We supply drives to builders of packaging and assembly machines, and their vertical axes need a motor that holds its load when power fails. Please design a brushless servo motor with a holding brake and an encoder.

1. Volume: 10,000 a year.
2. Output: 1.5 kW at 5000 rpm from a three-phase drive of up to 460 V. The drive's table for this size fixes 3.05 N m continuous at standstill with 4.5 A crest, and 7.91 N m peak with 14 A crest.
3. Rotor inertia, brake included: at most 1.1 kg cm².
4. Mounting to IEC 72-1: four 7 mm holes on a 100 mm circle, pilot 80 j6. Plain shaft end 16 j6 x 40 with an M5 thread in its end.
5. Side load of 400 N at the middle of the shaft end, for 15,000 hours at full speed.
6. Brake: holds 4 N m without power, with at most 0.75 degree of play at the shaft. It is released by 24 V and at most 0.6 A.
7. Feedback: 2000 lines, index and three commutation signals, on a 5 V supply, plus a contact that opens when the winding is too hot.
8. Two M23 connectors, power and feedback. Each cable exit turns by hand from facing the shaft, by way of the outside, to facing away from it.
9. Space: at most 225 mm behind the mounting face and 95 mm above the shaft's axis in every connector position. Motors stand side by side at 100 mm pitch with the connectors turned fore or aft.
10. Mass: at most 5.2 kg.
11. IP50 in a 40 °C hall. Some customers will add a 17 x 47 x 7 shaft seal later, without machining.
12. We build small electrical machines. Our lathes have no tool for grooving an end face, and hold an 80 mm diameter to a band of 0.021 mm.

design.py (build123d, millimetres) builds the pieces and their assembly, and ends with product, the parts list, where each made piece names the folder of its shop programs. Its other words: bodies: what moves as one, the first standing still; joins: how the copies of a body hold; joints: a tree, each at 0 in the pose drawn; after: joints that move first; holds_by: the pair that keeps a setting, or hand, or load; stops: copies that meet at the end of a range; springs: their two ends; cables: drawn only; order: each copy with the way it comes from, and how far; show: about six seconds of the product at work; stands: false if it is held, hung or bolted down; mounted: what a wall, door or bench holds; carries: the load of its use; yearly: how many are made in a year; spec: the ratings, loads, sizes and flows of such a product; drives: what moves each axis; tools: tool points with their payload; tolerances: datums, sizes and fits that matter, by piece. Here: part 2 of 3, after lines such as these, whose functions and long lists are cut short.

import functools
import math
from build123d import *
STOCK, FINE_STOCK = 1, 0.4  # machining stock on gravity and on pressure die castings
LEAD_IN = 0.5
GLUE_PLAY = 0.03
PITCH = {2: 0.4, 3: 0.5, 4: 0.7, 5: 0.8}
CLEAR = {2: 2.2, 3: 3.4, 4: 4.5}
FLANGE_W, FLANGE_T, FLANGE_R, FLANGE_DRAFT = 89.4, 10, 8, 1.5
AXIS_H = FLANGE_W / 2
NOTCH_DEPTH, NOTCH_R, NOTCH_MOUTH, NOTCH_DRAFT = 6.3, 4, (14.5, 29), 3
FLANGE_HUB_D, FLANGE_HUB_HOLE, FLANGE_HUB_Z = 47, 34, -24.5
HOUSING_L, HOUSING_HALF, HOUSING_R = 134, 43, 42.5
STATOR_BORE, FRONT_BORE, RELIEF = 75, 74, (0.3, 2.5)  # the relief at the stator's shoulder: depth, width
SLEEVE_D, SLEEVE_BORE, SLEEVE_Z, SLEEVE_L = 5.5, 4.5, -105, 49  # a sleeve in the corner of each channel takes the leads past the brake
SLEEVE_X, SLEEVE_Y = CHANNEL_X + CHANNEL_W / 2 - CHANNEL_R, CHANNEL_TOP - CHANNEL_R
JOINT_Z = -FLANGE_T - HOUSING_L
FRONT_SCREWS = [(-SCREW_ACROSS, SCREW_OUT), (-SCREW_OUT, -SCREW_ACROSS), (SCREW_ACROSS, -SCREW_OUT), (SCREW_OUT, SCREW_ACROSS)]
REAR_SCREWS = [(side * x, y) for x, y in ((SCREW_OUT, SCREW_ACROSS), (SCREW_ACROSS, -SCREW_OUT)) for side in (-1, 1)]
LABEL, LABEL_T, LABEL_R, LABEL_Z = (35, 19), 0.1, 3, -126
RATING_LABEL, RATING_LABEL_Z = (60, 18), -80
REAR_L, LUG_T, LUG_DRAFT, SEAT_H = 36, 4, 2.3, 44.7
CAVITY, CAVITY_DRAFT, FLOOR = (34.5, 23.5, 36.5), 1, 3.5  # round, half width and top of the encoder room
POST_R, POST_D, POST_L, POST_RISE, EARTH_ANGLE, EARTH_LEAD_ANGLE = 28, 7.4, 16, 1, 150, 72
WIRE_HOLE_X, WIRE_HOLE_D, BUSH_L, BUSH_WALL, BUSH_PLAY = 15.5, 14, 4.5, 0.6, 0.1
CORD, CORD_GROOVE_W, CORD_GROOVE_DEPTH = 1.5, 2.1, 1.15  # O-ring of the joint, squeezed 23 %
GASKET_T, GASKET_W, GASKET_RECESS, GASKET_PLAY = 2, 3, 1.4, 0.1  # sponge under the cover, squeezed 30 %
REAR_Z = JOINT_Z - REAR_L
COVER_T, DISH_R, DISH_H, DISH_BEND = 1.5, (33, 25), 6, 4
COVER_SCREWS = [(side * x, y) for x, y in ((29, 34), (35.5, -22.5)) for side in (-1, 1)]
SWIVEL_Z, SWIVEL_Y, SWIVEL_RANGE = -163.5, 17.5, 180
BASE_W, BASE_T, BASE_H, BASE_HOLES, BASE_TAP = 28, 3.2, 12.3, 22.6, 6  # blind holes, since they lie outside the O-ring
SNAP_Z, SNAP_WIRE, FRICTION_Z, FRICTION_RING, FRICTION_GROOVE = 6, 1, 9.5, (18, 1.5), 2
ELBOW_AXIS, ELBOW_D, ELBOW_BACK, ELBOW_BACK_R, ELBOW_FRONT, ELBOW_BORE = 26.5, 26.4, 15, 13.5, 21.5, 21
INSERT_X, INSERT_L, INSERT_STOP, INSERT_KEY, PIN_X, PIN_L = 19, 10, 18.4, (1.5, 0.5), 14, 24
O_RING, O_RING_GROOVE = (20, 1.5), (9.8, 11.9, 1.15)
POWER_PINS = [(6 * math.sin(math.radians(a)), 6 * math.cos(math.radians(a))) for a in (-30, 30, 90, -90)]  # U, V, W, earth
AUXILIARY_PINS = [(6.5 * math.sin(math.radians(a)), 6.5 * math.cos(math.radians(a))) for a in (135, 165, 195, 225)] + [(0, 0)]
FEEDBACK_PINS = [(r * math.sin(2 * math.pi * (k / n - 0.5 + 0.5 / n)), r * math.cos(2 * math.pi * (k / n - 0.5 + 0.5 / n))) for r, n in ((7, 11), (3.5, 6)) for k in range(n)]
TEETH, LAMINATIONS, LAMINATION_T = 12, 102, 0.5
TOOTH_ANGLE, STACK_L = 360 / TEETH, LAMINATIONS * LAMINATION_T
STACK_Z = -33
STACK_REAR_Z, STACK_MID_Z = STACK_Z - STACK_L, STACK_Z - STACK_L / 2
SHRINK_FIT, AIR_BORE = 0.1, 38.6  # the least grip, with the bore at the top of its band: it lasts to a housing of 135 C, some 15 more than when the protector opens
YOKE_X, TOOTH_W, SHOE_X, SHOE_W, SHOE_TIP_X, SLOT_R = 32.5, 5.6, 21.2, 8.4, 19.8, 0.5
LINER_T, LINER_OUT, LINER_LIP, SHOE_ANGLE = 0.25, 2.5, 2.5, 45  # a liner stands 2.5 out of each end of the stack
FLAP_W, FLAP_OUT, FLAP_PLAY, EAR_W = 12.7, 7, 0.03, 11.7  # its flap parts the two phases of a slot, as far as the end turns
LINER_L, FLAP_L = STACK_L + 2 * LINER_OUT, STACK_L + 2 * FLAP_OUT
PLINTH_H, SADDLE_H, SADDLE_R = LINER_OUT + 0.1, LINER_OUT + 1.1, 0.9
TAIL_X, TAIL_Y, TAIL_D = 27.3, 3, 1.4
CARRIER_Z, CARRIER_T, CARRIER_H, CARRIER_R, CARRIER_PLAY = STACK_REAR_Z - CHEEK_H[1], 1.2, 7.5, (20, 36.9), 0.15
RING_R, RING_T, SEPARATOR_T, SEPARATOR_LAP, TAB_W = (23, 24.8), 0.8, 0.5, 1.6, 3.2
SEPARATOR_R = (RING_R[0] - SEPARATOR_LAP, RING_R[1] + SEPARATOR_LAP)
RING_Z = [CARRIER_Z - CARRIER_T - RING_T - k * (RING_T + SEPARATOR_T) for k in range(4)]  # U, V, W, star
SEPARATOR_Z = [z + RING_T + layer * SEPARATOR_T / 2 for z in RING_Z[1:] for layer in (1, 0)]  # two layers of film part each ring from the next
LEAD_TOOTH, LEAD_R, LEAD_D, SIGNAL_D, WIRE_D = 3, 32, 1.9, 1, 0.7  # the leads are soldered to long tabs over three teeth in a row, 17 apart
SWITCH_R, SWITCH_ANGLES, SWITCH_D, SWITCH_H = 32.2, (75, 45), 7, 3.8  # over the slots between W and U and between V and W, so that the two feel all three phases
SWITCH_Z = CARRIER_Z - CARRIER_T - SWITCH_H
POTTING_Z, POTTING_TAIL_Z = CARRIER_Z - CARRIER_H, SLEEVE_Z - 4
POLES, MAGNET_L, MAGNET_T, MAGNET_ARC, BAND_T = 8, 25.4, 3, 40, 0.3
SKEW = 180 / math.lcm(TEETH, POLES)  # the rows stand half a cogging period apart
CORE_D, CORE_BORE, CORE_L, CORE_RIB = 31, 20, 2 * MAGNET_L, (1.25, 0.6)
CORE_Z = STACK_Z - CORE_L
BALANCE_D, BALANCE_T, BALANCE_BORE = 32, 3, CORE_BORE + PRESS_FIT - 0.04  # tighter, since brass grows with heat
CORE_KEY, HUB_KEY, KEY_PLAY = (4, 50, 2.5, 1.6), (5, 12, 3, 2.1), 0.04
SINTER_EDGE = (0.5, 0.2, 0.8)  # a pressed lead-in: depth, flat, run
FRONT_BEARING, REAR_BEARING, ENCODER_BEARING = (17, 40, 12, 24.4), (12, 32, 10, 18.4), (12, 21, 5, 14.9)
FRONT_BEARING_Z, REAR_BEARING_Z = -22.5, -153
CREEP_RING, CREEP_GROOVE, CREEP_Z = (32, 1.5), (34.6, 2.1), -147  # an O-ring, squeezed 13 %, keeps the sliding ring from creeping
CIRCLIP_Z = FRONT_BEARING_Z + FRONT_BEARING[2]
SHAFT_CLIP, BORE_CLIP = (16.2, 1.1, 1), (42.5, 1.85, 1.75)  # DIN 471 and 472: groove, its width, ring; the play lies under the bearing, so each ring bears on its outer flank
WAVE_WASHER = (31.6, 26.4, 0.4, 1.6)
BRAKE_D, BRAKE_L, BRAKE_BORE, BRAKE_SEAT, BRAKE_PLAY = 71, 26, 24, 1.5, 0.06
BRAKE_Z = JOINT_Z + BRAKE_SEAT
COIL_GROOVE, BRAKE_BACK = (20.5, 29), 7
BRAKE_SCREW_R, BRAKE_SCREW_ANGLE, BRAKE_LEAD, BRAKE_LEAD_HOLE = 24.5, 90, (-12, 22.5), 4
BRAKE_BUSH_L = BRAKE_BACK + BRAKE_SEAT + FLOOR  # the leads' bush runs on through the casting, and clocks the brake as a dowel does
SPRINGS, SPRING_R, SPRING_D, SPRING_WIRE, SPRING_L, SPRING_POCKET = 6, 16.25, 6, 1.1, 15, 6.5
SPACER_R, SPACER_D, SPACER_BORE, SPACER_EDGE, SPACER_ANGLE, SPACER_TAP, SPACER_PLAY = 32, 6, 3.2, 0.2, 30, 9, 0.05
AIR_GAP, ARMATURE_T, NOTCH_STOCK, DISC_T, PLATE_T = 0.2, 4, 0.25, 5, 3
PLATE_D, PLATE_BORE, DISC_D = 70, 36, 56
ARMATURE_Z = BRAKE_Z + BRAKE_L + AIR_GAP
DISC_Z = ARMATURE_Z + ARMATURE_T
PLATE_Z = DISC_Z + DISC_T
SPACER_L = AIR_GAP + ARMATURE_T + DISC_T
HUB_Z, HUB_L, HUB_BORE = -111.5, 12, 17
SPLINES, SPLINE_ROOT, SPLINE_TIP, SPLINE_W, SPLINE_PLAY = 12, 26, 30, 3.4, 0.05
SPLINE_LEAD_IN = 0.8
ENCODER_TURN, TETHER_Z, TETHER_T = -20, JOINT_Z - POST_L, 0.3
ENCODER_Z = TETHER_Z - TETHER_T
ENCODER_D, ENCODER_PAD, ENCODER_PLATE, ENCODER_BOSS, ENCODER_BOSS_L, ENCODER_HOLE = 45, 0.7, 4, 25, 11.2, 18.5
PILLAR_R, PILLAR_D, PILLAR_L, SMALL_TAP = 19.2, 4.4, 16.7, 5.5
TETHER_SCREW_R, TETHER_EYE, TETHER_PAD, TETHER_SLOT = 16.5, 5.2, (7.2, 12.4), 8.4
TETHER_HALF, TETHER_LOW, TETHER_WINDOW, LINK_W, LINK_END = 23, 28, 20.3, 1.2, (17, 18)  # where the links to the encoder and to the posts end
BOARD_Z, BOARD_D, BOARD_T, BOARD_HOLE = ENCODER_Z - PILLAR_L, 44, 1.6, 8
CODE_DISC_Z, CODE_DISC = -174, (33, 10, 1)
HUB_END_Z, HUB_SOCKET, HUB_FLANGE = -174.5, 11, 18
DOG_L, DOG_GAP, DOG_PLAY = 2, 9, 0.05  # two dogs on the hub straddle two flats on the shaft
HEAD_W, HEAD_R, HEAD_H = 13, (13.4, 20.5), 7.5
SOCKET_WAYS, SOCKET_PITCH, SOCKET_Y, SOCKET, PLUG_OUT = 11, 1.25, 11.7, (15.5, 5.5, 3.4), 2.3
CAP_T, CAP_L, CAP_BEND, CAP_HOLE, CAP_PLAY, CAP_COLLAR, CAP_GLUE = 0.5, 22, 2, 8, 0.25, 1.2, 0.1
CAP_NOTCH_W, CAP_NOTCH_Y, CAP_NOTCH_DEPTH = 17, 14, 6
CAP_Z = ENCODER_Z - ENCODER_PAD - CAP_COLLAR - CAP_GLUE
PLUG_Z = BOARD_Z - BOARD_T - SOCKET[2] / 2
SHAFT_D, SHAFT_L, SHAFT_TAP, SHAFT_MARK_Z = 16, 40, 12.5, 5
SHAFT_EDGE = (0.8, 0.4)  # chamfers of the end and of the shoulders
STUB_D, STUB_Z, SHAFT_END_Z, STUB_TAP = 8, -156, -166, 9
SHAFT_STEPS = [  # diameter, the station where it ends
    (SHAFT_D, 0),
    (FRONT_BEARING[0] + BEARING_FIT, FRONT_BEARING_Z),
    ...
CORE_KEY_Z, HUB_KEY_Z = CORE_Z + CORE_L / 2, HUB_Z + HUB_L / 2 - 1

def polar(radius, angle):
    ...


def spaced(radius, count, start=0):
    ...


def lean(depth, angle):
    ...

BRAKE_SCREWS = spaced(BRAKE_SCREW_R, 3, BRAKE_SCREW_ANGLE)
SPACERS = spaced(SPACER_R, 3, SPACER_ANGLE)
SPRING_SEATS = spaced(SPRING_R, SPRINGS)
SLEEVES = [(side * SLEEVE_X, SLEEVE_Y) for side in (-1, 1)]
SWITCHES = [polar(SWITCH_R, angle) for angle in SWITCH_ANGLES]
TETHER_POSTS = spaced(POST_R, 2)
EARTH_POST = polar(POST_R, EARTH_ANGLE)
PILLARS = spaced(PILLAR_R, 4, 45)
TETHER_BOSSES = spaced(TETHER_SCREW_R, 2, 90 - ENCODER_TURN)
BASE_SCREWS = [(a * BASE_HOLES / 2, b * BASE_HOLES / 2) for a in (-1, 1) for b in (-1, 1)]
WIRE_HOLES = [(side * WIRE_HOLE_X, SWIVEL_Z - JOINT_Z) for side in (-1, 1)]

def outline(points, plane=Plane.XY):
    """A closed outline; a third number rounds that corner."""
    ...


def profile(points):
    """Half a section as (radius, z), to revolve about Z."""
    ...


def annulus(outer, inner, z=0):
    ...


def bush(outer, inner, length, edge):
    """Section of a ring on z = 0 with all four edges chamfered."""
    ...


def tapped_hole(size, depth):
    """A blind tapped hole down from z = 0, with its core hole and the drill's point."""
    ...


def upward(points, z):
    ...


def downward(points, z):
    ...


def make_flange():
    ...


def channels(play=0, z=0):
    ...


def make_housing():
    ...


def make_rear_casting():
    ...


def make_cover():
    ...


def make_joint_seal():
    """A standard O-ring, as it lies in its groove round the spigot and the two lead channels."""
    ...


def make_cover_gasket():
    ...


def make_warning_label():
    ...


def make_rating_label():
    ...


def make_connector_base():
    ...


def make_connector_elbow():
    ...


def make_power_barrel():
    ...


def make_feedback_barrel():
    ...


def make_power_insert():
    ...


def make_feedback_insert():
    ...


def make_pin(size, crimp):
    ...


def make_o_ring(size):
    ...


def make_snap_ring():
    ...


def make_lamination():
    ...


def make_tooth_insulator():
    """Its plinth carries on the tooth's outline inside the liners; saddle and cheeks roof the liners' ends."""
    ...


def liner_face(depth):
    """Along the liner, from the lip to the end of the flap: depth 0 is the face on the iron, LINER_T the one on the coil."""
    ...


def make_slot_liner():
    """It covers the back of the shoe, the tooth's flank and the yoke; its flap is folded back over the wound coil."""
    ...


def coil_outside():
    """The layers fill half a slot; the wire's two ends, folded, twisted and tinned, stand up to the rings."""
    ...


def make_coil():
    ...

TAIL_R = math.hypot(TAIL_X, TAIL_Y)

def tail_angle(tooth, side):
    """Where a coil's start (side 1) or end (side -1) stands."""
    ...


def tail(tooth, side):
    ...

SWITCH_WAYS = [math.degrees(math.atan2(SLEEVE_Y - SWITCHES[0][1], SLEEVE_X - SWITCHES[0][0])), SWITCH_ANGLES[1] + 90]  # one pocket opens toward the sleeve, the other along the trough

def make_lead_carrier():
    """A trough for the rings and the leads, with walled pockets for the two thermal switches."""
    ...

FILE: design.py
def ring_tails(phase):
    """As (tooth, side): the star ring (phase None) takes the end of every coil, a phase ring the start of every third."""
    return [(k, -1) for k in range(TEETH)] if phase is None else [(k, 1) for k in range(phase, TEETH, 3)]


def ring_holes(phase):
    return [tail(*place) for place in ring_tails(phase)]


def ring_outline(phase):
    root = RING_R[0] + TAB_W / 2 + 0.1
    with BuildSketch() as sketch:
        add(annulus(RING_R[1], RING_R[0]))
        for tooth, side in ring_tails(phase):
            reach = LEAD_R if tooth - LEAD_TOOTH == phase else TAIL_R
            with PolarLocations((root + reach) / 2, 1, tail_angle(tooth, side)):
                SlotCenterToCenter(reach - root, TAB_W)
    return sketch.sketch


def make_ring(phase):
    with BuildPart() as ring:
        extrude(ring_outline(phase), RING_T)
        with Locations(ring_holes(phase)):
            Hole(TAIL_D / 2 + 0.05)
    return ring.part


def make_star_ring():
    return make_ring(None)


def make_phase_ring_u():
    return make_ring(0)


def make_phase_ring_v():
    return make_ring(1)


def make_phase_ring_w():
    return make_ring(2)


def make_ring_separator():
    with BuildPart() as separator:
        extrude(annulus(SEPARATOR_R[1], SEPARATOR_R[0]), SEPARATOR_T / 2)
    return separator.part


def make_thermal_switch():
    with BuildPart() as switch:
        Cylinder(SWITCH_D / 2, SWITCH_H, align=(Align.CENTER, Align.CENTER, Align.MIN))
        fillet(switch.edges().filter_by(GeomType.CIRCLE), 0.4)
    return switch.part


def make_lead_sleeve():
    with BuildPart() as sleeve:
        extrude(annulus(SLEEVE_D / 2, SLEEVE_BORE / 2), SLEEVE_L)
    return sleeve.part


def make_potting():
    """Cast round a mandrel against the flange: it fills both coil ends, the slots and the channels, casts in the leads and shuts their sleeves, and seals the front joint."""
    bore, hub = AIR_BORE / 2 + 0.05, FLANGE_HUB_D / 2 - 1.5
    teeth = [Rot(0, 0, k * TOOTH_ANGLE) for k in range(TEETH)]
    with BuildPart() as potting:
        revolve(profile([(hub, -FLANGE_T), (FRONT_BORE / 2, -FLANGE_T), (FRONT_BORE / 2, STACK_Z), (bore, STACK_Z), (bore, FLANGE_HUB_Z), (hub, FLANGE_HUB_Z)]), Axis.Z)
        extrude(annulus(STATOR_BORE / 2, bore, POTTING_Z), STACK_REAR_Z - POTTING_Z)
        extrude(channels(z=POTTING_TAIL_Z), -FLANGE_T - POTTING_TAIL_Z)
        extrude(annulus(STATOR_BORE / 2, bore, POTTING_TAIL_Z), POTTING_Z - POTTING_TAIL_Z, mode=Mode.SUBTRACT)
        extrude(annulus((STATOR_BORE + SHRINK_FIT) / 2, bore, STACK_REAR_Z), STACK_L, mode=Mode.SUBTRACT)
        with BuildSketch(Plane.XY.offset(STACK_MID_Z)):  # the resin fills every gap round the liners; only the plug in each slot's mouth is drawn
            RegularPolygon(YOKE_X + 0.05, TEETH, major_radius=False, rotation=TOOTH_ANGLE / 2)
            with PolarLocations(bore + 0.05, TEETH, TOOTH_ANGLE / 2):
                Rectangle(1.4, 0.9, align=(Align.MIN, Align.CENTER), mode=Mode.SUBTRACT)
        extrude(amount=STACK_L / 2 + PLINTH_H, both=True, mode=Mode.SUBTRACT)
        with BuildSketch(Plane.XY.offset(STACK_REAR_Z)):
            with PolarLocations(bore + 0.05, TEETH, TOOTH_ANGLE / 2):
                Rectangle(1.4, 0.9, align=(Align.MIN, Align.CENTER))
        extrude(amount=STACK_L)
        with BuildSketch(Plane.XY.offset(STACK_MID_Z)):
            with PolarLocations(math.hypot(*liner_face(0)[-1]) + EAR_W / 2, TEETH, TOOTH_ANGLE / 2):
                Rectangle(EAR_W + 0.1, 3 * LINER_T)
        extrude(amount=FLAP_L / 2, both=True, mode=Mode.SUBTRACT)
        add(make_flange(), mode=Mode.SUBTRACT)
        with Locations([tooth * Pos(0, 0, STACK_MID_Z) for tooth in teeth]):
            add(coil_outside(), mode=Mode.SUBTRACT)
        with Locations([tooth * end for tooth in teeth for end in (Pos(0, 0, STACK_Z), Pos(0, 0, STACK_REAR_Z) * Rot(180, 0, 0))]):
            add(make_tooth_insulator(), mode=Mode.SUBTRACT)
        with Locations((0, 0, CARRIER_Z)):
            add(make_lead_carrier(), mode=Mode.SUBTRACT)
        for phase, z in zip((0, 1, 2, None), RING_Z):
            extrude(ring_outline(phase).moved(Pos(0, 0, z)), RING_T, mode=Mode.SUBTRACT)
        with Locations([(0, 0, z) for z in SEPARATOR_Z]):
            add(make_ring_separator(), mode=Mode.SUBTRACT)
        with Locations([(*place, SWITCH_Z + SWITCH_H / 2) for place in SWITCHES]):
            Cylinder(SWITCH_D / 2, SWITCH_H, mode=Mode.SUBTRACT)
        with Locations(downward(SLEEVES, SLEEVE_Z)):
            Cylinder(SLEEVE_D / 2, SLEEVE_L, align=(Align.CENTER, Align.CENTER, Align.MAX), mode=Mode.SUBTRACT)
    return Part(potting.solids().sort_by(SortBy.VOLUME)[-1:])


# ---------------------------------------------------------------- rotor

def shaft_profile():
    """From the shaft end to the encoder stub; each seat has a lead-in on the side that its part comes from."""
    points = [(SHAFT_D / 2 - SHAFT_EDGE[0], SHAFT_L), (SHAFT_D / 2, SHAFT_L - SHAFT_EDGE[0])]
    for (size, z), (following, _) in zip(SHAFT_STEPS, [*SHAFT_STEPS[1:], (0, 0)]):
        low, high = sorted((size / 2, following / 2))
        edge, way = high - low if high - low < 0.6 else SHAFT_EDGE[1], 1 if following > size else -1
        step = [(low, z), (high - edge, z), (high, z - way * edge)][::way]
        points += [p for k, p in enumerate(step) if p[0] and (k == 0 or math.dist(p, step[k - 1]) > 0.01)]
    return points


SHAFT_GROOVES = [(SHAFT_CLIP[0], CIRCLIP_Z + SHAFT_CLIP[2] - SHAFT_CLIP[1], SHAFT_CLIP[1]), (SHAFT_D - 0.3, SHAFT_MARK_Z - 0.25, 0.5)]  # diameter, station, width: circlip, run-out of the ground end
KEYWAYS = [(1, CORE_KEY, CORE_BORE, CORE_KEY_Z), (-1, HUB_KEY, HUB_BORE, HUB_KEY_Z)]  # side, key, seat, station
FLAT_X, FLAT_Z = (DOG_GAP - DOG_PLAY) / 2, STUB_Z + DOG_L + 0.3
CENTRE_D = {5: 8, 3: 4.4}  # 60 degree centres, DIN 332 D


def make_shaft():
    with BuildPart() as shaft:
        revolve(profile([(0, SHAFT_L), *shaft_profile(), (0, SHAFT_END_Z)]), Axis.Z)
        for size, z, width in SHAFT_GROOVES:
            extrude(annulus(SHAFT_D, size / 2, z), width, mode=Mode.SUBTRACT)
        for side, (width, length, depth, _), seat, z in KEYWAYS:
            with BuildSketch(Plane.YZ.offset(side * (seat / 2 - depth))):
                with Locations((0, z)):
                    SlotOverall(length, width, rotation=90)
            extrude(amount=side * (depth + 1), mode=Mode.SUBTRACT)
        with BuildSketch(Plane.XY.offset(STUB_Z)):  # flats in line with the keyways, which clock the encoder to the poles
            with PolarLocations(FLAT_X, 2):
                Rectangle(STUB_D, SHAFT_D, align=(Align.MIN, Align.CENTER))
        extrude(amount=FLAT_Z - STUB_Z, mode=Mode.SUBTRACT)
        for place, size, depth in ((downward([(0, 0)], SHAFT_L), 5, SHAFT_TAP), (upward([(0, 0)], SHAFT_END_Z), 3, STUB_TAP)):
            with Locations(place):
                add(tapped_hole(size, depth), mode=Mode.SUBTRACT)
                Cone(0, CENTRE_D[size] / 2, lean(CENTRE_D[size] / 2, 60), align=(Align.CENTER, Align.CENTER, Align.MAX), mode=Mode.SUBTRACT)
    return shaft.part


def keyway(key, bore):
    with BuildSketch() as sketch:
        Rectangle(bore / 2 + key[3], key[0] + KEY_PLAY, align=(Align.MIN, Align.CENTER))
    return sketch.sketch


def pressed_edge(radius, way, z, up):
    """A sintered lead-in from an end face at z to a wall; the metal lies outward (way 1) or inward of the wall, and toward up of the face."""
    depth, flat, run = SINTER_EDGE
    return [(radius + way * (flat + run), z), (radius + way * flat, z + up * depth), (radius, z + up * depth)]


def core_section():
    with BuildSketch() as sketch:
        Circle(CORE_D / 2)
        with PolarLocations(CORE_D / 2, POLES, 180 / POLES + SKEW / 2):  # ribs that place the magnets
            Rectangle(2 * CORE_RIB[1], CORE_RIB[0])
        fillet(sketch.vertices().filter_by(lambda v: math.hypot(v.X, v.Y) > CORE_D / 2 + 0.1), 0.3)
    return sketch.sketch


def make_rotor_core():
    """It carries one row. Its poles stand half the skew off the keyway, so a second one, turned over, gives the whole."""
    with BuildPart() as core:
        extrude(core_section(), MAGNET_L)
        revolve(profile([(0, 0), *pressed_edge(CORE_BORE / 2, 1, 0, 1), *pressed_edge(CORE_BORE / 2, 1, MAGNET_L, -1)[::-1], (0, MAGNET_L)]), Axis.Z, mode=Mode.SUBTRACT)
        extrude(keyway(CORE_KEY, CORE_BORE), MAGNET_L, mode=Mode.SUBTRACT)
    return core.part


def make_balance_ring():
    with BuildPart() as ring:
        revolve(bush(BALANCE_D / 2, BALANCE_BORE / 2, BALANCE_T, LEAD_IN), Axis.Z)
    return ring.part


def make_magnet():
    inner, outer = CORE_D / 2 + 0.02, CORE_D / 2 + MAGNET_T
    with BuildPart() as magnet:
        revolve(profile([(inner, 0), (outer, 0), (outer, MAGNET_L), (inner, MAGNET_L)]), Axis.Z, MAGNET_ARC)
    return magnet.part


def make_rotor_band():
    with BuildPart() as band:
        extrude(annulus(CORE_D / 2 + MAGNET_T + BAND_T, CORE_D / 2 + MAGNET_T), CORE_L)
    return band.part


def make_key(key):
    with BuildPart() as bar:
        with BuildSketch():
            SlotOverall(key[1], key[0])
        extrude(amount=key[0])
        chamfer(bar.edges().group_by(Axis.Z)[0] + bar.edges().group_by(Axis.Z)[-1], 0.3)
    return bar.part


# ---------------------------------------------------------------- brake

def make_brake_body():
    with BuildPart() as body:
        revolve(bush((BRAKE_D - BRAKE_PLAY) / 2, BRAKE_BORE / 2, BRAKE_L, LEAD_IN), Axis.Z)
        extrude(annulus(COIL_GROOVE[1], COIL_GROOVE[0], BRAKE_BACK), BRAKE_L, mode=Mode.SUBTRACT)
        with Locations(downward(SPRING_SEATS, BRAKE_L)):
            Hole(SPRING_POCKET / 2, SPRING_L - AIR_GAP)
        with Locations(downward(SPACERS, BRAKE_L)):
            add(tapped_hole(3, SPACER_TAP), mode=Mode.SUBTRACT)
        with Locations(BRAKE_SCREWS):
            Hole(4 / 2, BRAKE_BACK)
        with Locations(BRAKE_LEAD):
            Hole(BRAKE_LEAD_HOLE / 2, BRAKE_BACK)
    return body.part


def make_brake_coil():
    with BuildPart() as coil:
        revolve(bush(COIL_GROOVE[1] - 0.15, COIL_GROOVE[0] + 0.15, BRAKE_L - BRAKE_BACK - 1, LEAD_IN), Axis.Z)
    return coil.part


def make_brake_spring():
    with BuildPart() as spring:
        extrude(annulus(SPRING_D / 2, SPRING_D / 2 - SPRING_WIRE), SPRING_L)
    return spring.part


def armature_notches(stock=0):
    """The spacers take the armature's torque in these."""
    with BuildSketch() as sketch:
        with PolarLocations(SPACER_R + SPACER_D / 2, 3, SPACER_ANGLE):
            SlotCenterToCenter(SPACER_D, SPACER_D + SPACER_PLAY - 2 * stock)
    return sketch.sketch


def armature_outline():
    with BuildSketch() as sketch:
        Circle(PLATE_D / 2)
        add(armature_notches(NOTCH_STOCK), mode=Mode.SUBTRACT)
        fillet(sketch.vertices().filter_by(lambda v: math.hypot(v.X, v.Y) > PLATE_D / 2 - 0.01 and abs(v.Y) > 0.01), 1.2)
    return sketch.sketch


def make_armature():
    with BuildPart() as armature:
        extrude(armature_outline(), ARMATURE_T)
        extrude(armature_notches(), ARMATURE_T, mode=Mode.SUBTRACT)
        Hole(BRAKE_BORE / 2)
    return armature.part


def make_brake_plate():
    with BuildPart() as plate:
        extrude(annulus(PLATE_D / 2, PLATE_BORE / 2), PLATE_T)
        with Locations(SPACERS):
            Hole(CLEAR[3] / 2)
    return plate.part


def make_brake_spacer():
    with BuildPart() as spacer:
        revolve(bush(SPACER_D / 2, SPACER_BORE / 2, SPACER_L, SPACER_EDGE), Axis.Z)
    return spacer.part


def spline(grow=0):
    with BuildSketch() as sketch:
        with PolarLocations(SPLINE_TIP / 2, SPLINES):
            Rectangle(SPLINE_TIP - SPLINE_ROOT + 2, SPLINE_W + 2 * grow)
        Circle(SPLINE_ROOT / 2 + 2 * grow)
        Circle(SPLINE_TIP / 2 + 2 * grow, mode=Mode.INTERSECT)
        fillet(sketch.vertices(), 0.4)
    return sketch.sketch


def friction_blank(stock):
    hole = SPLINE_ROOT / 2 - 2 * stock
    with BuildPart() as blank:
        revolve(profile([(hole - lean(DISC_T, 1), -stock), (DISC_D / 2 + lean(stock, 2), -stock), (DISC_D / 2 - lean(DISC_T + stock, 2), DISC_T + stock), (hole, DISC_T + stock)]), Axis.Z)
    return blank.part


def friction_bore():
    bore = SPLINE_ROOT / 2 + 2 * SPLINE_PLAY
    return [(bore + SPLINE_LEAD_IN, DISC_T), (bore, DISC_T - SPLINE_LEAD_IN), (bore, SPLINE_LEAD_IN), (bore + SPLINE_LEAD_IN, 0)]


def make_friction_disc():
    with BuildPart() as disc:
        add(friction_blank(0))
        revolve(profile([(0, DISC_T), *friction_bore(), (0, 0)]), Axis.Z, mode=Mode.SUBTRACT)
        extrude(spline(SPLINE_PLAY), DISC_T, mode=Mode.SUBTRACT)
    return disc.part


def make_brake_hub():
    with BuildPart() as hub:
        extrude(spline(), HUB_L)
        for z, up in ((0, 1), (HUB_L, -1)):  # lead-ins on the teeth
            edge = pressed_edge(SPLINE_TIP / 2, -1, z, up)
            revolve(profile([*edge[:2], (SPLINE_TIP, edge[1][1]), (SPLINE_TIP, z)]), Axis.Z, mode=Mode.SUBTRACT)
        revolve(profile([(0, 0), *pressed_edge(HUB_BORE / 2, 1, 0, 1), *pressed_edge(HUB_BORE / 2, 1, HUB_L, -1)[::-1], (0, HUB_L)]), Axis.Z, mode=Mode.SUBTRACT)
        extrude(keyway(HUB_KEY, HUB_BORE), HUB_L, mode=Mode.SUBTRACT)
    return hub.part


# ---------------------------------------------------------------- encoder

def encoder_casting():
    collar, rim, boss, seat = ENCODER_D / 2 + CAP_T, (ENCODER_D - CAP_PLAY) / 2, ENCODER_BOSS / 2, ENCODER_BEARING[1] / 2 - 0.25
    face, back, floor = -ENCODER_PAD, -ENCODER_PAD - ENCODER_PLATE, FINE_STOCK - 2 * ENCODER_BEARING[2]
    with BuildPart() as base:
        revolve(profile([(seat, 0), (boss, 0), (boss + 0.1, face), (collar, face), (collar - 0.05, face - CAP_COLLAR), (rim, face - CAP_COLLAR), (rim - 0.1, back + 0.3), (rim - 0.4, back),
                         (boss + 0.3, back, 0.8), (boss, -ENCODER_BOSS_L), (ENCODER_HOLE / 2, -ENCODER_BOSS_L), (ENCODER_HOLE / 2 + 0.15, floor), (seat - 0.55, floor)]), Axis.Z)
        with Locations(downward(PILLARS, back)):  # pillars for the board
            Cone(PILLAR_D / 2, PILLAR_D / 2 + 0.35, PILLAR_L + back, align=(Align.CENTER, Align.CENTER, Align.MAX))
        with BuildSketch(Plane.XY.offset(face)):  # pads and bosses for the tether's screws
            with PolarLocations(TETHER_SCREW_R - 1, 2, 90 - ENCODER_TURN):
                SlotCenterToCenter(2, 6)
        pads = base.pending_faces[:]
        extrude(pads, ENCODER_PAD, taper=8)
        extrude(pads, -SMALL_TAP - 2, taper=2)
    return base.part


def encoder_bore():
    seat, floor = (ENCODER_BEARING[1] + GLUE_PLAY) / 2, -2 * ENCODER_BEARING[2]
    return [(seat + 0.3, 0), (seat, -0.3), (seat, floor), (ENCODER_HOLE / 2, floor)]


def make_encoder_base():
    with BuildPart() as base:
        add(encoder_casting())
        revolve(profile([(0, 0), *encoder_bore(), (0, encoder_bore()[-1][1])]), Axis.Z, mode=Mode.SUBTRACT)
        with Locations(upward(PILLARS, -PILLAR_L) + downward(TETHER_BOSSES, 0)):
            add(tapped_hole(2, SMALL_TAP), mode=Mode.SUBTRACT)
    return base.part


def encoder_hub_profile():
    """From the tips of the dogs to the end that the screw clamps; it bears on the shaft's shoulder at z = 0."""
    journal, shoulder = (ENCODER_BEARING[0] - GLUE_PLAY) / 2, ENCODER_Z - 2 * ENCODER_BEARING[2] - STUB_Z
    disc, end, seat = CODE_DISC_Z + CODE_DISC[2] - STUB_Z, HUB_END_Z - STUB_Z, CODE_DISC[1] / 2 - 0.02
    return [(journal - 0.3, DOG_L), (journal, DOG_L - 0.3), (journal, shoulder), (journal + 1.2, shoulder), (journal + 1.2, disc + 1), (HUB_FLANGE / 2, disc + 1), (HUB_FLANGE / 2, disc), (seat, disc), (seat, end + 0.3), (seat - 0.3, end)]


def encoder_socket_bore():
    mouth = DOG_GAP / 2 - 0.1
    return [(mouth + 0.4, DOG_L), (mouth, DOG_L - 0.4), (mouth, 0.1), (STUB_D / 2, -0.3), (STUB_D / 2, -HUB_SOCKET)]


def make_encoder_hub():
    with BuildPart() as hub:
        revolve(profile([(0, DOG_L), *encoder_hub_profile(), (0, HUB_END_Z - STUB_Z)]), Axis.Z)
        Hole(CLEAR[3] / 2)
        revolve(profile([(0, DOG_L), *encoder_socket_bore(), (0, -HUB_SOCKET)]), Axis.Z, mode=Mode.SUBTRACT)
        Box(DOG_GAP, HUB_FLANGE, DOG_L, align=(Align.CENTER, Align.CENTER, Align.MIN), mode=Mode.SUBTRACT)
    return hub.part


def make_code_disc():
    with BuildPart() as disc:
        extrude(annulus(CODE_DISC[0] / 2, CODE_DISC[1] / 2), CODE_DISC[2])
    return disc.part


def make_encoder_board():
    with BuildPart() as board:
        extrude(annulus(BOARD_D / 2, BOARD_HOLE / 2), BOARD_T)
        with Locations(PILLARS):
            Hole(CLEAR[2] / 2)
    return board.part


def make_read_head():
    """It stands on the board; the disc runs in its slot, between the lamp and the detectors."""
    inner, outer = HEAD_R
    low, high, floor = CODE_DISC_Z - BOARD_Z - 0.4, CODE_DISC_Z + CODE_DISC[2] - BOARD_Z + 0.4, CODE_DISC[0] / 2 + 0.7
    with BuildPart() as head:
        extrude(outline([(-inner, 0), (-inner, low), (-floor, low), (-floor, high), (-inner, high), (-inner, HEAD_H, 0.5), (-outer, HEAD_H, 1), (-outer, 0)], Plane.YZ), HEAD_W / 2, both=True)
    return head.part


def make_encoder_socket():
    width, depth, height = SOCKET
    with BuildPart() as socket:
        Box(width, depth, height, align=(Align.CENTER, Align.MIN, Align.MIN))
        with Locations((0, 2, height / 2)):
            Box(width - 1.2, depth, height - 1, align=(Align.CENTER, Align.MIN, Align.CENTER), mode=Mode.SUBTRACT)
    return socket.part


def make_encoder_plug():
    width, depth, height = SOCKET
    with BuildPart() as plug:
        with Locations((0, 2, height / 2)):
            Box(width - 1.2, depth - 2, height - 1, align=(Align.CENTER, Align.MIN, Align.CENTER))
        with Locations((0, depth, height / 2)):
            Box(width - 0.5, PLUG_OUT, height - 0.4, align=(Align.CENTER, Align.MIN, Align.CENTER))
    return plug.part


def cap_face(wall):
    """The cap's inside (wall 0) or outside, from the axis to the mouth at z = 0."""
    return [(0, CAP_T - CAP_L - wall), (ENCODER_D / 2 + wall, CAP_T - CAP_L - wall, CAP_BEND + wall), (ENCODER_D / 2 + wall, 0)]


def cap_notch():
    """The corner is cut away over the socket, for the plug and a finger."""
    with BuildSketch(Plane.XY.offset(-CAP_L)) as sketch:
        with Locations((0, CAP_NOTCH_Y)):
            RectangleRounded(CAP_NOTCH_W, ENCODER_D / 2 + 3 - CAP_NOTCH_Y, 1.5, align=(Align.CENTER, Align.MIN))
    return sketch.sketch


def make_encoder_cap():
    with BuildPart() as cap:
        revolve(profile(cap_face(CAP_T) + cap_face(0)[::-1]), Axis.Z)
        Hole(CAP_HOLE / 2)
        extrude(cap_notch(), CAP_NOTCH_DEPTH, mode=Mode.SUBTRACT)
    return cap.part


def tether_outline():
    """A frame with two pairs of parallel links, square to each other: each pair bends to follow the shaft's run-out, at under 90 N/mm, and carries torque along its length."""
    half, window, (near, far), (pad_w, pad_l) = TETHER_HALF, TETHER_WINDOW, LINK_END, TETHER_PAD
    link = POST_R - pad_w / 2
    foot = [(half, -far), (link + LINK_W, -far), (link + LINK_W, -far - 2, 1.5), (TETHER_LOW / 2, -TETHER_LOW, 8)]
    with BuildSketch() as sketch:
        add(outline([*foot[::-1], (half, half, 6), (-half, half, half - 1), *[(-x, *rest) for x, *rest in foot]]))
        add(outline([(near, -window, 1.2), (near, window, 1.2), (-window, window, window - 1), (-window, -window, 14)]), mode=Mode.SUBTRACT)
        with Locations(spaced(TETHER_SCREW_R, 2, 90)):  # eyes and links for the encoder
            Circle(TETHER_EYE / 2)
            Rectangle(near + 1, LINK_W, align=(Align.MIN, Align.CENTER))
        with Locations(TETHER_POSTS):  # pads and links for the posts
            RectangleRounded(pad_w, pad_l, 2.5)
        with Locations(spaced(link + LINK_W / 2, 2)):
            Rectangle(LINK_W, far + 0.5, align=(Align.CENTER, Align.MAX))
        rims = [wire.order_edges() for wire in sketch.wires()]
        sharp = [edge @ 0 for edges in rims for before, edge in zip([edges[-1], *edges], edges) if (before % 1).get_angle(edge % 0) > 5]
        fillet([sketch.vertices().sort_by_distance(corner)[0] for corner in sharp], 0.5)
    return sketch.sketch


def make_tether():
    with BuildPart() as tether:
        with BuildSketch():
            add(tether_outline())
            with Locations(spaced(TETHER_SCREW_R, 2, 90)):
                Circle(CLEAR[2] / 2, mode=Mode.SUBTRACT)
            with Locations(TETHER_POSTS):  # slots, to trim the commutation angle by 5 degrees each way
                SlotOverall(TETHER_SLOT, CLEAR[3], rotation=90, mode=Mode.SUBTRACT)
        extrude(amount=TETHER_T)
    return tether.part


# ---------------------------------------------------------------- standard parts

def make_cap_screw(size, length):
    head, socket = {3: (5.5, 2.5), 4: (7, 3)}[size]
    tip = 0.6 * PITCH[size]
    with BuildPart() as screw:
        revolve(profile([(0, -length), (size / 2 - tip, -length), (size / 2, tip - length), (size / 2, 0), (head / 2, 0), (head / 2, 0.9 * size), (head / 2 - size / 10, size), (0, size)]), Axis.Z)
        with BuildSketch(Plane.XY.offset(size)):
            RegularPolygon(socket / 2, 6, major_radius=False)
        extrude(amount=-0.55 * size, mode=Mode.SUBTRACT)
    return screw.part


def make_pan_screw(size, length):
    head, high = {2: (4, 1.6), 3: (5.6, 2.4), 4: (8, 3.1)}[size]
    tip = 0.6 * PITCH[size]
    with BuildPart() as screw:
        revolve(profile([(0, -length), (size / 2 - tip, -length), (size / 2, tip - length), (size / 2, 0), (head / 2, 0), (head / 2, high, 0.55 * high), (0, high)]), Axis.Z)
        with BuildSketch(Plane.XY.offset(high)):
            Rectangle(size, size / 4)
            Rectangle(size / 4, size)
        extrude(amount=-0.55 * high, mode=Mode.SUBTRACT)
    return screw.part


def make_button_screw(size, length):
    head, high, socket = {3: (5.7, 1.65, 2)}[size]
    tip = 0.6 * PITCH[size]
    with BuildPart() as screw:
        revolve(profile([(0, -length), (size / 2 - tip, -length), (size / 2, tip - length), (size / 2, 0), (head / 2, 0), (head / 2, 0.15 * high), (0.36 * head, 0.75 * high, 2), (0.2 * head, high), (0, high)]), Axis.Z)
        with BuildSketch(Plane.XY.offset(high)):
            RegularPolygon(socket / 2, 6, major_radius=False)
        extrude(amount=-0.65 * high, mode=Mode.SUBTRACT)
    return screw.part


def make_inner_ring(bearing):
    with BuildPart() as ring:
        revolve(bush(bearing[3] / 2, bearing[0] / 2, bearing[2], 0.3), Axis.Z)
    return ring.part


def make_outer_ring(bearing):
    # balls, cage and seals are drawn as part of this ring
    with BuildPart() as ring:
        revolve(bush(bearing[1] / 2, bearing[3] / 2 + 0.05, bearing[2], 0.3), Axis.Z)
    return ring.part


def make_wave_washer():
    outer, inner, sheet, high = WAVE_WASHER
    wave = (high - sheet) / 2
    rim = lambda size: Edge.make_spline([(*polar(size / 2, a), wave + wave * math.cos(math.radians(3 * a))) for a in range(0, 360, 10)], periodic=True)
    with BuildPart() as washer:
        extrude(Face.make_surface_from_curves(rim(inner), rim(outer)), amount=sheet, dir=(0, 0, 1))
    return washer.part


def make_shaft_circlip():
    inner, lug, back, gap, wide, eye = SHAFT_CLIP[0] / 2, 3.8, 2.3, 3.3, 3.4, 1.7
    across = (gap + wide) / 2
    with BuildPart() as ring:
        with BuildSketch() as flat:
            with Locations((0, 0.2 * back)):
                Circle(inner + 0.8 * back)
            with Locations((-across, -0.6 * inner), (across, -0.6 * inner)):
                Rectangle(wide, inner + lug, align=(Align.CENTER, Align.MAX))
            Circle(inner + lug, mode=Mode.INTERSECT)
            Circle(inner, mode=Mode.SUBTRACT)
            Rectangle(gap, inner + 2 * lug, align=(Align.CENTER, Align.MAX), mode=Mode.SUBTRACT)
            fillet(flat.vertices(), 0.15 * back)
            with Locations([(side * across, -math.sqrt((inner + lug - eye) ** 2 - across**2)) for side in (-1, 1)]):
                Circle(eye / 2, mode=Mode.SUBTRACT)
        extrude(amount=SHAFT_CLIP[2])
    return ring.part

def make_bore_circlip():
    outer, lug, back, gap, eye = BORE_CLIP[0] / 2, 5.8, 3.9, 7, 2.5
    reach, across = outer - lug + eye, gap / 2 + eye
    turn = math.asin(across / reach)
    with BuildPart() as ring:
        with BuildSketch() as flat:
            Circle(outer + back)
            with Locations((0, -0.2 * back)):
                Circle(outer - 0.8 * back, mode=Mode.SUBTRACT)
            with Locations(Rot(0, 0, math.degrees(turn)) * Pos(-gap / 4, -outer)):
                Rectangle(2 * eye + gap / 2, 2 * lug)
            mirror(about=Plane.YZ)
            Circle(outer, mode=Mode.INTERSECT)
            Rectangle(gap, 2 * outer, align=(Align.CENTER, Align.MAX), mode=Mode.SUBTRACT)
            fillet(flat.vertices(), 0.2 * back)
            with Locations([(side * across, -reach * math.cos(turn)) for side in (-1, 1)]):
                Circle(eye / 2, mode=Mode.SUBTRACT)
        extrude(amount=BORE_CLIP[2])
    return ring.part


def make_bush(hole, length):
    with BuildPart() as sleeve:
        revolve(bush((hole - BUSH_PLAY) / 2, hole / 2 - BUSH_WALL, length, 0.2), Axis.Z)
    return sleeve.part


TERMINAL_PALM, TERMINAL_T, TERMINAL_REACH, TERMINAL_TUBE, TERMINAL_BARREL = 8, 0.75, 11, 3.3, 4.8
LOCK_WASHER_D, LOCK_WASHER_W, LOCK_WASHER_T = 7.6, 1.5, 0.9  # DIN 127 B, pressed flat


def make_earth_terminal():
    with BuildPart() as lug:
        with BuildSketch():
            Circle(TERMINAL_PALM / 2)
            Rectangle(TERMINAL_REACH - TERMINAL_BARREL + 0.6, 0.85 * TERMINAL_TUBE, align=(Align.MIN, Align.CENTER))
            Circle(4.3 / 2, mode=Mode.SUBTRACT)
        extrude(amount=TERMINAL_T)
        extrude(Plane((TERMINAL_REACH, 0, TERMINAL_TUBE / 2), z_dir=(-1, 0, 0)) * annulus(TERMINAL_TUBE / 2 - 0.02, TERMINAL_TUBE / 2 - TERMINAL_T + 0.05), TERMINAL_BARREL)
    return lug.part


def make_lock_washer():
    with BuildPart() as washer:
        extrude(annulus(LOCK_WASHER_D / 2, LOCK_WASHER_D / 2 - LOCK_WASHER_W), LOCK_WASHER_T)
        with Locations(Location((-LOCK_WASHER_D / 2, 0, LOCK_WASHER_T / 2), (30, 0, 0))):
            Box(LOCK_WASHER_D / 2, 0.3, 4 * LOCK_WASHER_T, mode=Mode.SUBTRACT)
    return washer.part


# ---------------------------------------------------------------- assembly

MOTOR = Location(Plane((0, 0, AXIS_H), x_dir=(0, 1, 0), z_dir=(1, 0, 0)))
FLIP = Rot(180, 0, 0)
POWER, FEEDBACK = (Pos(SWIVEL_Z, side * SWIVEL_Y, AXIS_H + SEAT_H) for side in (-1, 1))


def at(z, place=(0, 0), turn=0):
    return MOTOR * Pos(*place, z) * Rot(0, 0, turn)


def in_barrel(connector, x, place=(0, 0)):
    return connector * Location(Plane((x, 0, ELBOW_AXIS), x_dir=(0, 1, 0), z_dir=(1, 0, 0))) * Pos(*place, 0)


BOARD = at(BOARD_Z, turn=ENCODER_TURN) * Rot(0, 180, 0)
EARTH = at(TETHER_Z, EARTH_POST, EARTH_LEAD_ANGLE) * FLIP
TOOTH_TURNS = [k * TOOTH_ANGLE for k in range(TEETH)]
MAGNET_PLACES = [(CORE_Z + row * MAGNET_L, k * 360 / POLES + (row - 0.5) * SKEW) for row in (0, 1) for k in range(POLES)]  # station, angle of the pole

if __name__ == "__main__":
    lamination, insulator, liner, coil, separator, magnet = make_lamination(), make_tooth_insulator(), make_slot_liner(), make_coil(), make_ring_separator(), make_magnet()
    base, elbow, lead_bush = make_connector_base(), make_connector_elbow(), make_bush(WIRE_HOLE_D, BUSH_L)
    o_ring, friction_ring, snap_ring = make_o_ring(O_RING), make_o_ring(FRICTION_RING), make_snap_ring()
    power_pin, signal_pin, balance_ring, spring, spacer = make_pin(2, 3), make_pin(1, 1.8), make_balance_ring(), make_brake_spring(), make_brake_spacer()
    housing_screw, brake_screw, plate_screw = make_cap_screw(4, 12), make_cap_screw(4, 10), make_button_screw(3, 20)
    core, sleeve, switch = make_rotor_core(), make_lead_sleeve(), make_thermal_switch()
    cover_screw, connector_screw, tether_screw, m2_screw = make_pan_screw(3, 8), make_button_screw(3, 8), make_pan_screw(3, 6), make_pan_screw(2, 5)
    small_outer, small_inner = make_outer_ring(ENCODER_BEARING), make_inner_ring(ENCODER_BEARING)
    small_bearings = [at(ENCODER_Z - k * ENCODER_BEARING[2]) for k in (2, 1)]
    assembly = Compound(children=[
        at(JOINT_Z) * make_housing(),  # Housing-1
        at(0) * make_flange(),  # Flange-1
        at(JOINT_Z) * make_rear_casting(),  # Rear casting-1
        at(REAR_Z) * make_cover(),  # Cover-1
        at(JOINT_Z - CORD_GROOVE_DEPTH / 2) * make_joint_seal(),  # Joint seal-1
        at(REAR_Z + GASKET_RECESS - GASKET_T) * make_cover_gasket(),  # Cover gasket-1
        Location((LABEL_Z, -HOUSING_HALF, AXIS_H), (90, 0, 0)) * make_warning_label(),  # Warning label-1
        Location((RATING_LABEL_Z, HOUSING_HALF, AXIS_H), (-90, 0, 0)) * make_rating_label(),  # Rating label-1
        *[at(-NOTCH_DEPTH, p) * housing_screw for p in FRONT_SCREWS],  # Housing screw
        *[at(JOINT_Z - LUG_T, p) * FLIP * housing_screw for p in REAR_SCREWS],  # Housing screw
        *[at(REAR_Z - COVER_T, p) * FLIP * cover_screw for p in COVER_SCREWS],  # Cover screw
        *[at(STACK_REAR_Z + k * LAMINATION_T, turn=turn) * lamination for turn in TOOTH_TURNS for k in range(LAMINATIONS)],  # Lamination
        *[place * insulator for turn in TOOTH_TURNS for place in (at(STACK_REAR_Z, turn=turn) * FLIP, at(STACK_Z, turn=turn))],  # Tooth insulator
        *[at(STACK_MID_Z, turn=turn) * side * liner for turn in TOOTH_TURNS for side in (Pos(), FLIP)],  # Slot liner
        *[at(STACK_MID_Z, turn=turn) * coil for turn in TOOTH_TURNS],  # Stator coil
        at(CARRIER_Z) * make_lead_carrier(),  # Lead carrier-1
        at(RING_Z[0]) * make_phase_ring_u(),  # Phase ring U-1
        at(RING_Z[1]) * make_phase_ring_v(),  # Phase ring V-1
        at(RING_Z[2]) * make_phase_ring_w(),  # Phase ring W-1
        at(RING_Z[3]) * make_star_ring(),  # Star ring-1
        *[at(z) * separator for z in SEPARATOR_Z],  # Ring separator
        *[at(SWITCH_Z, p) * switch for p in SWITCHES],  # Thermal switch
        *[at(SLEEVE_Z - SLEEVE_L, p) * sleeve for p in SLEEVES],  # Lead sleeve
        at(0) * make_potting(),  # Potting-1
        at(0) * make_shaft(),  # Shaft-1
        *[at(CORE_Z + MAGNET_L) * side * core for side in (FLIP, Pos())],  # Rotor core
        *[at(z) * balance_ring for z in (STACK_Z, CORE_Z - BALANCE_T)],  # Balance ring
        *[at(z, turn=angle - MAGNET_ARC / 2) * magnet for z, angle in MAGNET_PLACES],  # Magnet
        at(CORE_Z) * make_rotor_band(),  # Rotor band-1
        at(CORE_KEY_Z, (CORE_BORE / 2 - CORE_KEY[2], 0)) * Rot(0, 90, 0) * make_key(CORE_KEY),  # Core key-1
        at(HUB_KEY_Z, (HUB_KEY[2] - HUB_BORE / 2, 0)) * Rot(0, -90, 0) * make_key(HUB_KEY),  # Hub key-1
        at(FRONT_BEARING_Z) * make_outer_ring(FRONT_BEARING),  # Front bearing outer ring-1
        at(FRONT_BEARING_Z) * make_inner_ring(FRONT_BEARING),  # Front bearing inner ring-1
        at(REAR_BEARING_Z) * make_outer_ring(REAR_BEARING),  # Rear bearing outer ring-1
        at(REAR_BEARING_Z) * make_inner_ring(REAR_BEARING),  # Rear bearing inner ring-1
        at(CIRCLIP_Z) * make_shaft_circlip(),  # Shaft circlip-1
        at(CIRCLIP_Z) * make_bore_circlip(),  # Bore circlip-1
        at(REAR_BEARING_Z - WAVE_WASHER[3]) * make_wave_washer(),  # Wave washer-1
        at(CREEP_Z) * make_o_ring(CREEP_RING),  # Bearing O-ring-1
        at(BRAKE_Z) * make_brake_body(),  # Brake body-1
        at(BRAKE_Z + BRAKE_BACK) * make_brake_coil(),  # Brake coil-1
        at(JOINT_Z - FLOOR, BRAKE_LEAD) * make_bush(BRAKE_LEAD_HOLE, BRAKE_BUSH_L),  # Brake lead bush-1
        *[at(ARMATURE_Z - SPRING_L, p) * spring for p in SPRING_SEATS],  # Brake spring
        at(ARMATURE_Z) * make_armature(),  # Armature-1
        at(DISC_Z) * make_friction_disc(),  # Friction disc-1
        at(PLATE_Z) * make_brake_plate(),  # Brake plate-1
        at(HUB_Z, turn=180) * make_brake_hub(),  # Brake hub-1
        *[at(BRAKE_Z + BRAKE_L, p) * spacer for p in SPACERS],  # Brake spacer
        *[at(PLATE_Z + PLATE_T, p) * plate_screw for p in SPACERS],  # Plate screw
        *[at(JOINT_Z - FLOOR, p) * FLIP * brake_screw for p in BRAKE_SCREWS],  # Brake screw
        EARTH * make_earth_terminal(),  # Earth terminal-1
        EARTH * Pos(0, 0, TERMINAL_T) * make_lock_washer(),  # Lock washer-1
        EARTH * Pos(0, 0, TERMINAL_T + LOCK_WASHER_T) * make_cap_screw(4, 8),  # Earth screw-1
        at(ENCODER_Z, turn=ENCODER_TURN) * make_encoder_base(),  # Encoder base-1
        *[place * small_outer for place in small_bearings],  # Encoder bearing outer ring
        *[place * small_inner for place in small_bearings],  # Encoder bearing inner ring
        at(STUB_Z) * make_encoder_hub(),  # Encoder hub-1
        at(CODE_DISC_Z) * make_code_disc(),  # Code disc-1
        BOARD * make_encoder_board(),  # Encoder board-1
        at(BOARD_Z, turn=ENCODER_TURN) * make_read_head(),  # Read head-1
        BOARD * Pos(0, SOCKET_Y, BOARD_T) * make_encoder_socket(),  # Encoder socket-1
        BOARD * Pos(0, SOCKET_Y, BOARD_T) * make_encoder_plug(),  # Encoder plug-1
        at(CAP_Z, turn=ENCODER_TURN) * make_encoder_cap(),  # Encoder cap-1
        at(ENCODER_Z) * make_tether(),  # Tether-1
        *[BOARD * Pos(*p, BOARD_T) * m2_screw for p in PILLARS],  # Encoder screw
        *[at(TETHER_Z, p) * m2_screw for p in spaced(TETHER_SCREW_R, 2, 90)],  # Encoder screw
        *[at(ENCODER_Z, p) * FLIP * tether_screw for p in TETHER_POSTS],  # Tether screw
        at(HUB_END_Z) * FLIP * make_cap_screw(3, 16),  # Hub screw-1
        *[at(JOINT_Z + z, (x, SEAT_H)) * Rot(90, 0, 0) * lead_bush for x, z in WIRE_HOLES],  # Cable bush
        POWER * base,  # Connector base-1
        POWER * elbow,  # Power elbow-1
        in_barrel(POWER, ELBOW_FRONT) * make_power_barrel(),  # Power barrel-1
        in_barrel(POWER, INSERT_X) * make_power_insert(),  # Power insert-1
        *[in_barrel(POWER, PIN_X, p) * power_pin for p in POWER_PINS],  # Power pin
        *[in_barrel(POWER, PIN_X, p) * signal_pin for p in AUXILIARY_PINS],  # Auxiliary pin
        FEEDBACK * Rot(0, 0, 180) * base,  # Connector base-2
        FEEDBACK * elbow,  # Feedback elbow-1
        in_barrel(FEEDBACK, ELBOW_FRONT) * make_feedback_barrel(),  # Feedback barrel-1
        in_barrel(FEEDBACK, INSERT_X) * make_feedback_insert(),  # Feedback insert-1
        *[in_barrel(FEEDBACK, PIN_X, p) * signal_pin for p in FEEDBACK_PINS],  # Feedback pin
        *[connector * Pos(0, 0, O_RING_GROOVE[2] / 2) * o_ring for connector in (POWER, FEEDBACK)],  # Connector seal
        *[connector * Pos(0, 0, FRICTION_Z) * friction_ring for connector in (POWER, FEEDBACK)],  # Swivel seal
        *[connector * Pos(0, 0, SNAP_Z) * snap_ring for connector in (POWER, FEEDBACK)],  # Swivel snap ring
        *[connector * Pos(*p, BASE_T) * connector_screw for connector in (POWER, FEEDBACK) for p in BASE_SCREWS],  # Connector screw
    ])


def copies(name, count, first=1):
    return [f"{name}-{k}" for k in range(first, first + count)]


def made(folder, material, finish, **more):
    return {"folder": folder, "material": material, "finish": finish, **more}


def bought(name, material, finish, grams, **more):
    return {"bought": name, "material": material, "finish": finish, "grams": grams, **more}


def point(x, y, z):
    """From the motor's own axes to the product's."""
    return [z, x, AXIS_H + y]


BLACK = "#17171a paint"
FRONT, REAR, UP, DOWN = [1, 0, 0], [-1, 0, 0], [0, 0, 1], [0, 0, -1]
POWER_UNIT = "M23 angled receptacle, power, 9 pins, 630 V 28 A"
FEEDBACK_UNIT = "M23 angled receptacle, signal, 17 pins, 125 V 3.6 A"
RINGS = ["Phase ring U-1", "Phase ring V-1", "Phase ring W-1", "Star ring-1"]
ENCODER_UNIT = "wire-to-board connector 1.25 pitch, 11 ways, keyed, 1 A, 125 C"
POWER_PARTS = ["Power elbow-1", "Power barrel-1", "Power insert-1", *copies("Power pin", len(POWER_PINS)), *copies("Auxiliary pin", len(AUXILIARY_PINS))]
FEEDBACK_PARTS = ["Feedback elbow-1", "Feedback barrel-1", "Feedback insert-1", *copies("Feedback pin", len(FEEDBACK_PINS))]
MAGNETS = copies("Magnet", 2 * POLES)
THREAD_LOCK = {
    "Housing-1": copies("Housing screw", 8),
    "Brake body-1": copies("Plate screw", 3) + copies("Brake screw", 3),
    "Rear casting-1": copies("Cover screw", 4) + copies("Connector screw", 8) + copies("Tether screw", 2),
    "Encoder base-1": copies("Encoder screw", 6),
    "Shaft-1": ["Hub screw-1"],
}
STACKS = [copies("Lamination", LAMINATIONS, k * LAMINATIONS + 1) for k in range(TEETH)]


def put(names, way=None, travel=None, **more):
    return {"put": [names] if isinstance(names, str) else names, **({"from": way, "travel": travel} if way else {}), **more}


def diameter(size, z, band):
    return {"at": [0, 0, z], "d": size, "size": list(band)}


def thickness(radius, size, band):
    return {"datums": [[radius, 0, 0]], "features": [{"at": [radius, 0, size], "place": band}]}


def radial(angle):
    return [0, *polar(1, angle)]


def tooth_steps(k):
    stack, turn = STACKS[k], TOOTH_TURNS[k]
    return [put(stack[0]), *[put(name, FRONT, 2) for name in stack[1:]],
            put(f"Slot liner-{2 * k + 1}", radial(turn + 90), 10), put(f"Slot liner-{2 * k + 2}", radial(turn - 90), 10),
            put(f"Tooth insulator-{2 * k + 1}", REAR, 5), put(f"Tooth insulator-{2 * k + 2}", FRONT, 5), put(f"Stator coil-{k + 1}", in_place="wound")]


def in_frame(stations):
    """Stations (place, direction) in the motor's axes, as a cable lists them."""
    return [["frame", point(*place), [way[2], way[0], way[1]]] for place, way in stations]


def switch_end(place, angle, way):
    """The station where a lead meets the side of a thermal switch."""
    return (*(a + b for a, b in zip(place, polar(SWITCH_D / 2, angle))), SWITCH_Z + SWITCH_H / 2), (*polar(1, way), 0)


def lead(size, colour, stations, body, connector, pin):
    """A wire through stations (place, direction) in the motor's axes, up through a swivel, to the crimp of a pin."""
    through = in_frame(stations)
    x, y, _ = through[-1][1]
    through.append([body, [x, y, AXIS_H + SEAT_H + ELBOW_AXIS + pin[1] - 11], UP])
    through.append([body, list(in_barrel(connector, PIN_X, pin).position), FRONT])
    return {"d": size, "finish": f"{colour} plastic", "through": through}


def phase_lead(phase, lane, loop_x):
    """From its tab round the carrier's trough, through the sleeve, and by a loop of spare length up into the connector."""
    angle, z = tail_angle(LEAD_TOOTH + phase, 1), RING_Z[phase] - LEAD_D / 2
    x, y = (a + b for a, b in zip(SLEEVES[0], polar(0.6 * LEAD_D, lane)))
    stations = [[(LEAD_R, angle, 180), (LEAD_R + 1.5, 112, 160)], [(LEAD_R, angle, 55)], [(LEAD_R, angle, 65), (LEAD_R + 2, 128, 40), (LEAD_R + 3, 119, 70)]][phase]  # radius, angle, heading
    trough = [((*polar(radius, place), z), (*polar(1, heading), 0)) for radius, place, heading in stations]
    down, low = SLEEVE_END_Z - BEND_R, 28
    return [*trough, ((x, y, z - BEND_R), BACKWARD), ((x, y, SLEEVE_END_Z), BACKWARD), (((x + loop_x) / 2, y - BEND_R, down), FALLING), ((loop_x, low, down), FALLING), ((loop_x, low - BEND_R, down - BEND_R), BACKWARD),
            ((loop_x, low, down - 2 * BEND_R), RISING), ((loop_x, SEAT_Y - 4, SWIVEL_Z - 2), RISING), ((loop_x, SEAT_Y, SWIVEL_Z - 2), RISING)]


BACKWARD, FORWARD, RISING, FALLING = (0, 0, -1), (0, 0, 1), (0, 1, 0), (0, -1, 0)
SEAT_Y, UNDER_SEAT, SLEEVE_END_Z, BEND_R = SEAT_H - 1, CAVITY[2] - CAVITY_DRAFT - 1.3, SLEEVE_Z - SLEEVE_L, 6
PHASE_LEADS = [lead(LEAD_D, colour, phase_lead(phase, lane, loop_x), "power elbow", POWER, POWER_PINS[phase])
               for phase, (colour, lane, loop_x) in enumerate((("brown", 30, -13.3), ("black", 270, -15.4), ("blue", 150, -17.5)))]
EARTH_END = [c + d for c, d in zip(EARTH_POST, polar(TERMINAL_REACH, EARTH_LEAD_ANGLE))]
EARTH_LEAD = lead(LEAD_D, "green", [((*EARTH_END, TETHER_Z - TERMINAL_TUBE / 2), (*polar(1, EARTH_LEAD_ANGLE), 0)), ((-20.2, SEAT_Y, SWIVEL_Z + 0.5), RISING)], "power elbow", POWER, POWER_PINS[3])
BRAKE_LEADS = [lead(SIGNAL_D, colour, [((BRAKE_LEAD[0] + side, BRAKE_LEAD[1], BRAKE_Z + BRAKE_BACK), BACKWARD), ((BRAKE_LEAD[0] + side, BRAKE_LEAD[1], JOINT_Z - FLOOR), BACKWARD),
                                       ((side - 9, 25, TETHER_Z), BACKWARD), ((side - 9, 25, REAR_Z + 6), BACKWARD), ((side - 9, 28.5, REAR_Z + 2.5), RISING), ((side - 9, 32, REAR_Z + 6), FORWARD),
                                       ((side - 10.5, 32, SWIVEL_Z - 4), FORWARD), ((side - 11, 36, SWIVEL_Z), RISING), ((side - 12, SEAT_Y, SWIVEL_Z + 1), RISING)], "power elbow", POWER, pin)
               for colour, side, pin in zip(("white", "black"), (0.6, -0.6), AUXILIARY_PINS)]
SWITCH_WIRES = [lead(SIGNAL_D, "white", [switch_end(place, way - 15 * side, way),
                                         ((SLEEVE_X + side, SLEEVE_Y, SLEEVE_Z), BACKWARD), ((SLEEVE_X + side, SLEEVE_Y, SLEEVE_END_Z), BACKWARD), ((SLEEVE_X + side, SLEEVE_Y - 3.5, SLEEVE_END_Z - 3.5), FALLING),
                                         ((SLEEVE_X + 3 + side, 27.5, SLEEVE_END_Z - 3.5), FALLING), ((SLEEVE_X + 3 + side, 24, SLEEVE_END_Z - 7), BACKWARD), ((SLEEVE_X + 3 + side, 27.5, SLEEVE_END_Z - 10.5), RISING),
                                         ((SLEEVE_X + 1 + side, SEAT_Y, SWIVEL_Z + 2), RISING)], "feedback elbow", FEEDBACK, pin)
                for place, way, side, pin in zip(SWITCHES, SWITCH_WAYS, (-0.7, 0.7), (FEEDBACK_PINS[11], FEEDBACK_PINS[16]))]
SWITCH_LINK = {"d": SIGNAL_D, "finish": "white plastic",  # puts the two switches in series
               "through": in_frame([switch_end(SWITCHES[0], SWITCH_ANGLES[0] - 90, SWITCH_ANGLES[0] - 90), switch_end(SWITCHES[1], SWITCH_WAYS[1] + 10, SWITCH_WAYS[1] + 180)])}
PLUG_WAYS = [(k - SOCKET_WAYS // 2) * SOCKET_PITCH for k in range(SOCKET_WAYS)]
ENCODER_WIRES = [lead(WIRE_D, colour, [((*(a + b for a, b in zip(polar(way, ENCODER_TURN), polar(SOCKET_Y + SOCKET[1] + PLUG_OUT + out, ENCODER_TURN + 90))), PLUG_Z), (*polar(1, ENCODER_TURN + 90), 0)) for out in (0, 4)]
                      + [((WIRE_HOLE_X + 0.6 * way, UNDER_SEAT, SWIVEL_Z - 4), (0, 0.9, 0.4)), ((WIRE_HOLE_X + 1 + 0.6 * way, SEAT_Y, SWIVEL_Z - 2.5), RISING)], "feedback elbow", FEEDBACK, pin)
                 for colour, way, pin in zip(("red", "black", "green", "green", "blue", "blue", "yellow", "yellow", "brown", "grey", "white"), PLUG_WAYS, FEEDBACK_PINS)]

product = {
    "name": "Brushless servo motor with brake and encoder",
    "yearly": 10000,
    "pieces": {
        # The motor is masked and painted as a whole, screw heads and connectors too; here each outer piece is painted alone
        "Housing": made("housing", "aluminium 6063-T6", BLACK),
        "Flange": made("flange", "aluminium A356", BLACK),
        "Rear casting": made("rear_casting", "aluminium A356", BLACK),
        "Cover": made("cover", "aluminium 5052-H32", BLACK),
        "Cover gasket": made("cover_gasket", "foam", "black rubber"),  # closed-cell silicone sponge
        "Warning label": made("warning_label", "PET", "white plastic"),
        "Rating label": made("rating_label", "PET", "light grey plastic"),
        "Lamination": made("lamination", "electrical steel M400-50A", "steel"),
        "Tooth insulator": made("tooth_insulator", "PA6-GF30 V0", "#e6dfc8 plastic"),
        "Slot liner": made("slot_liner", "PEN", "white plastic", set=True),
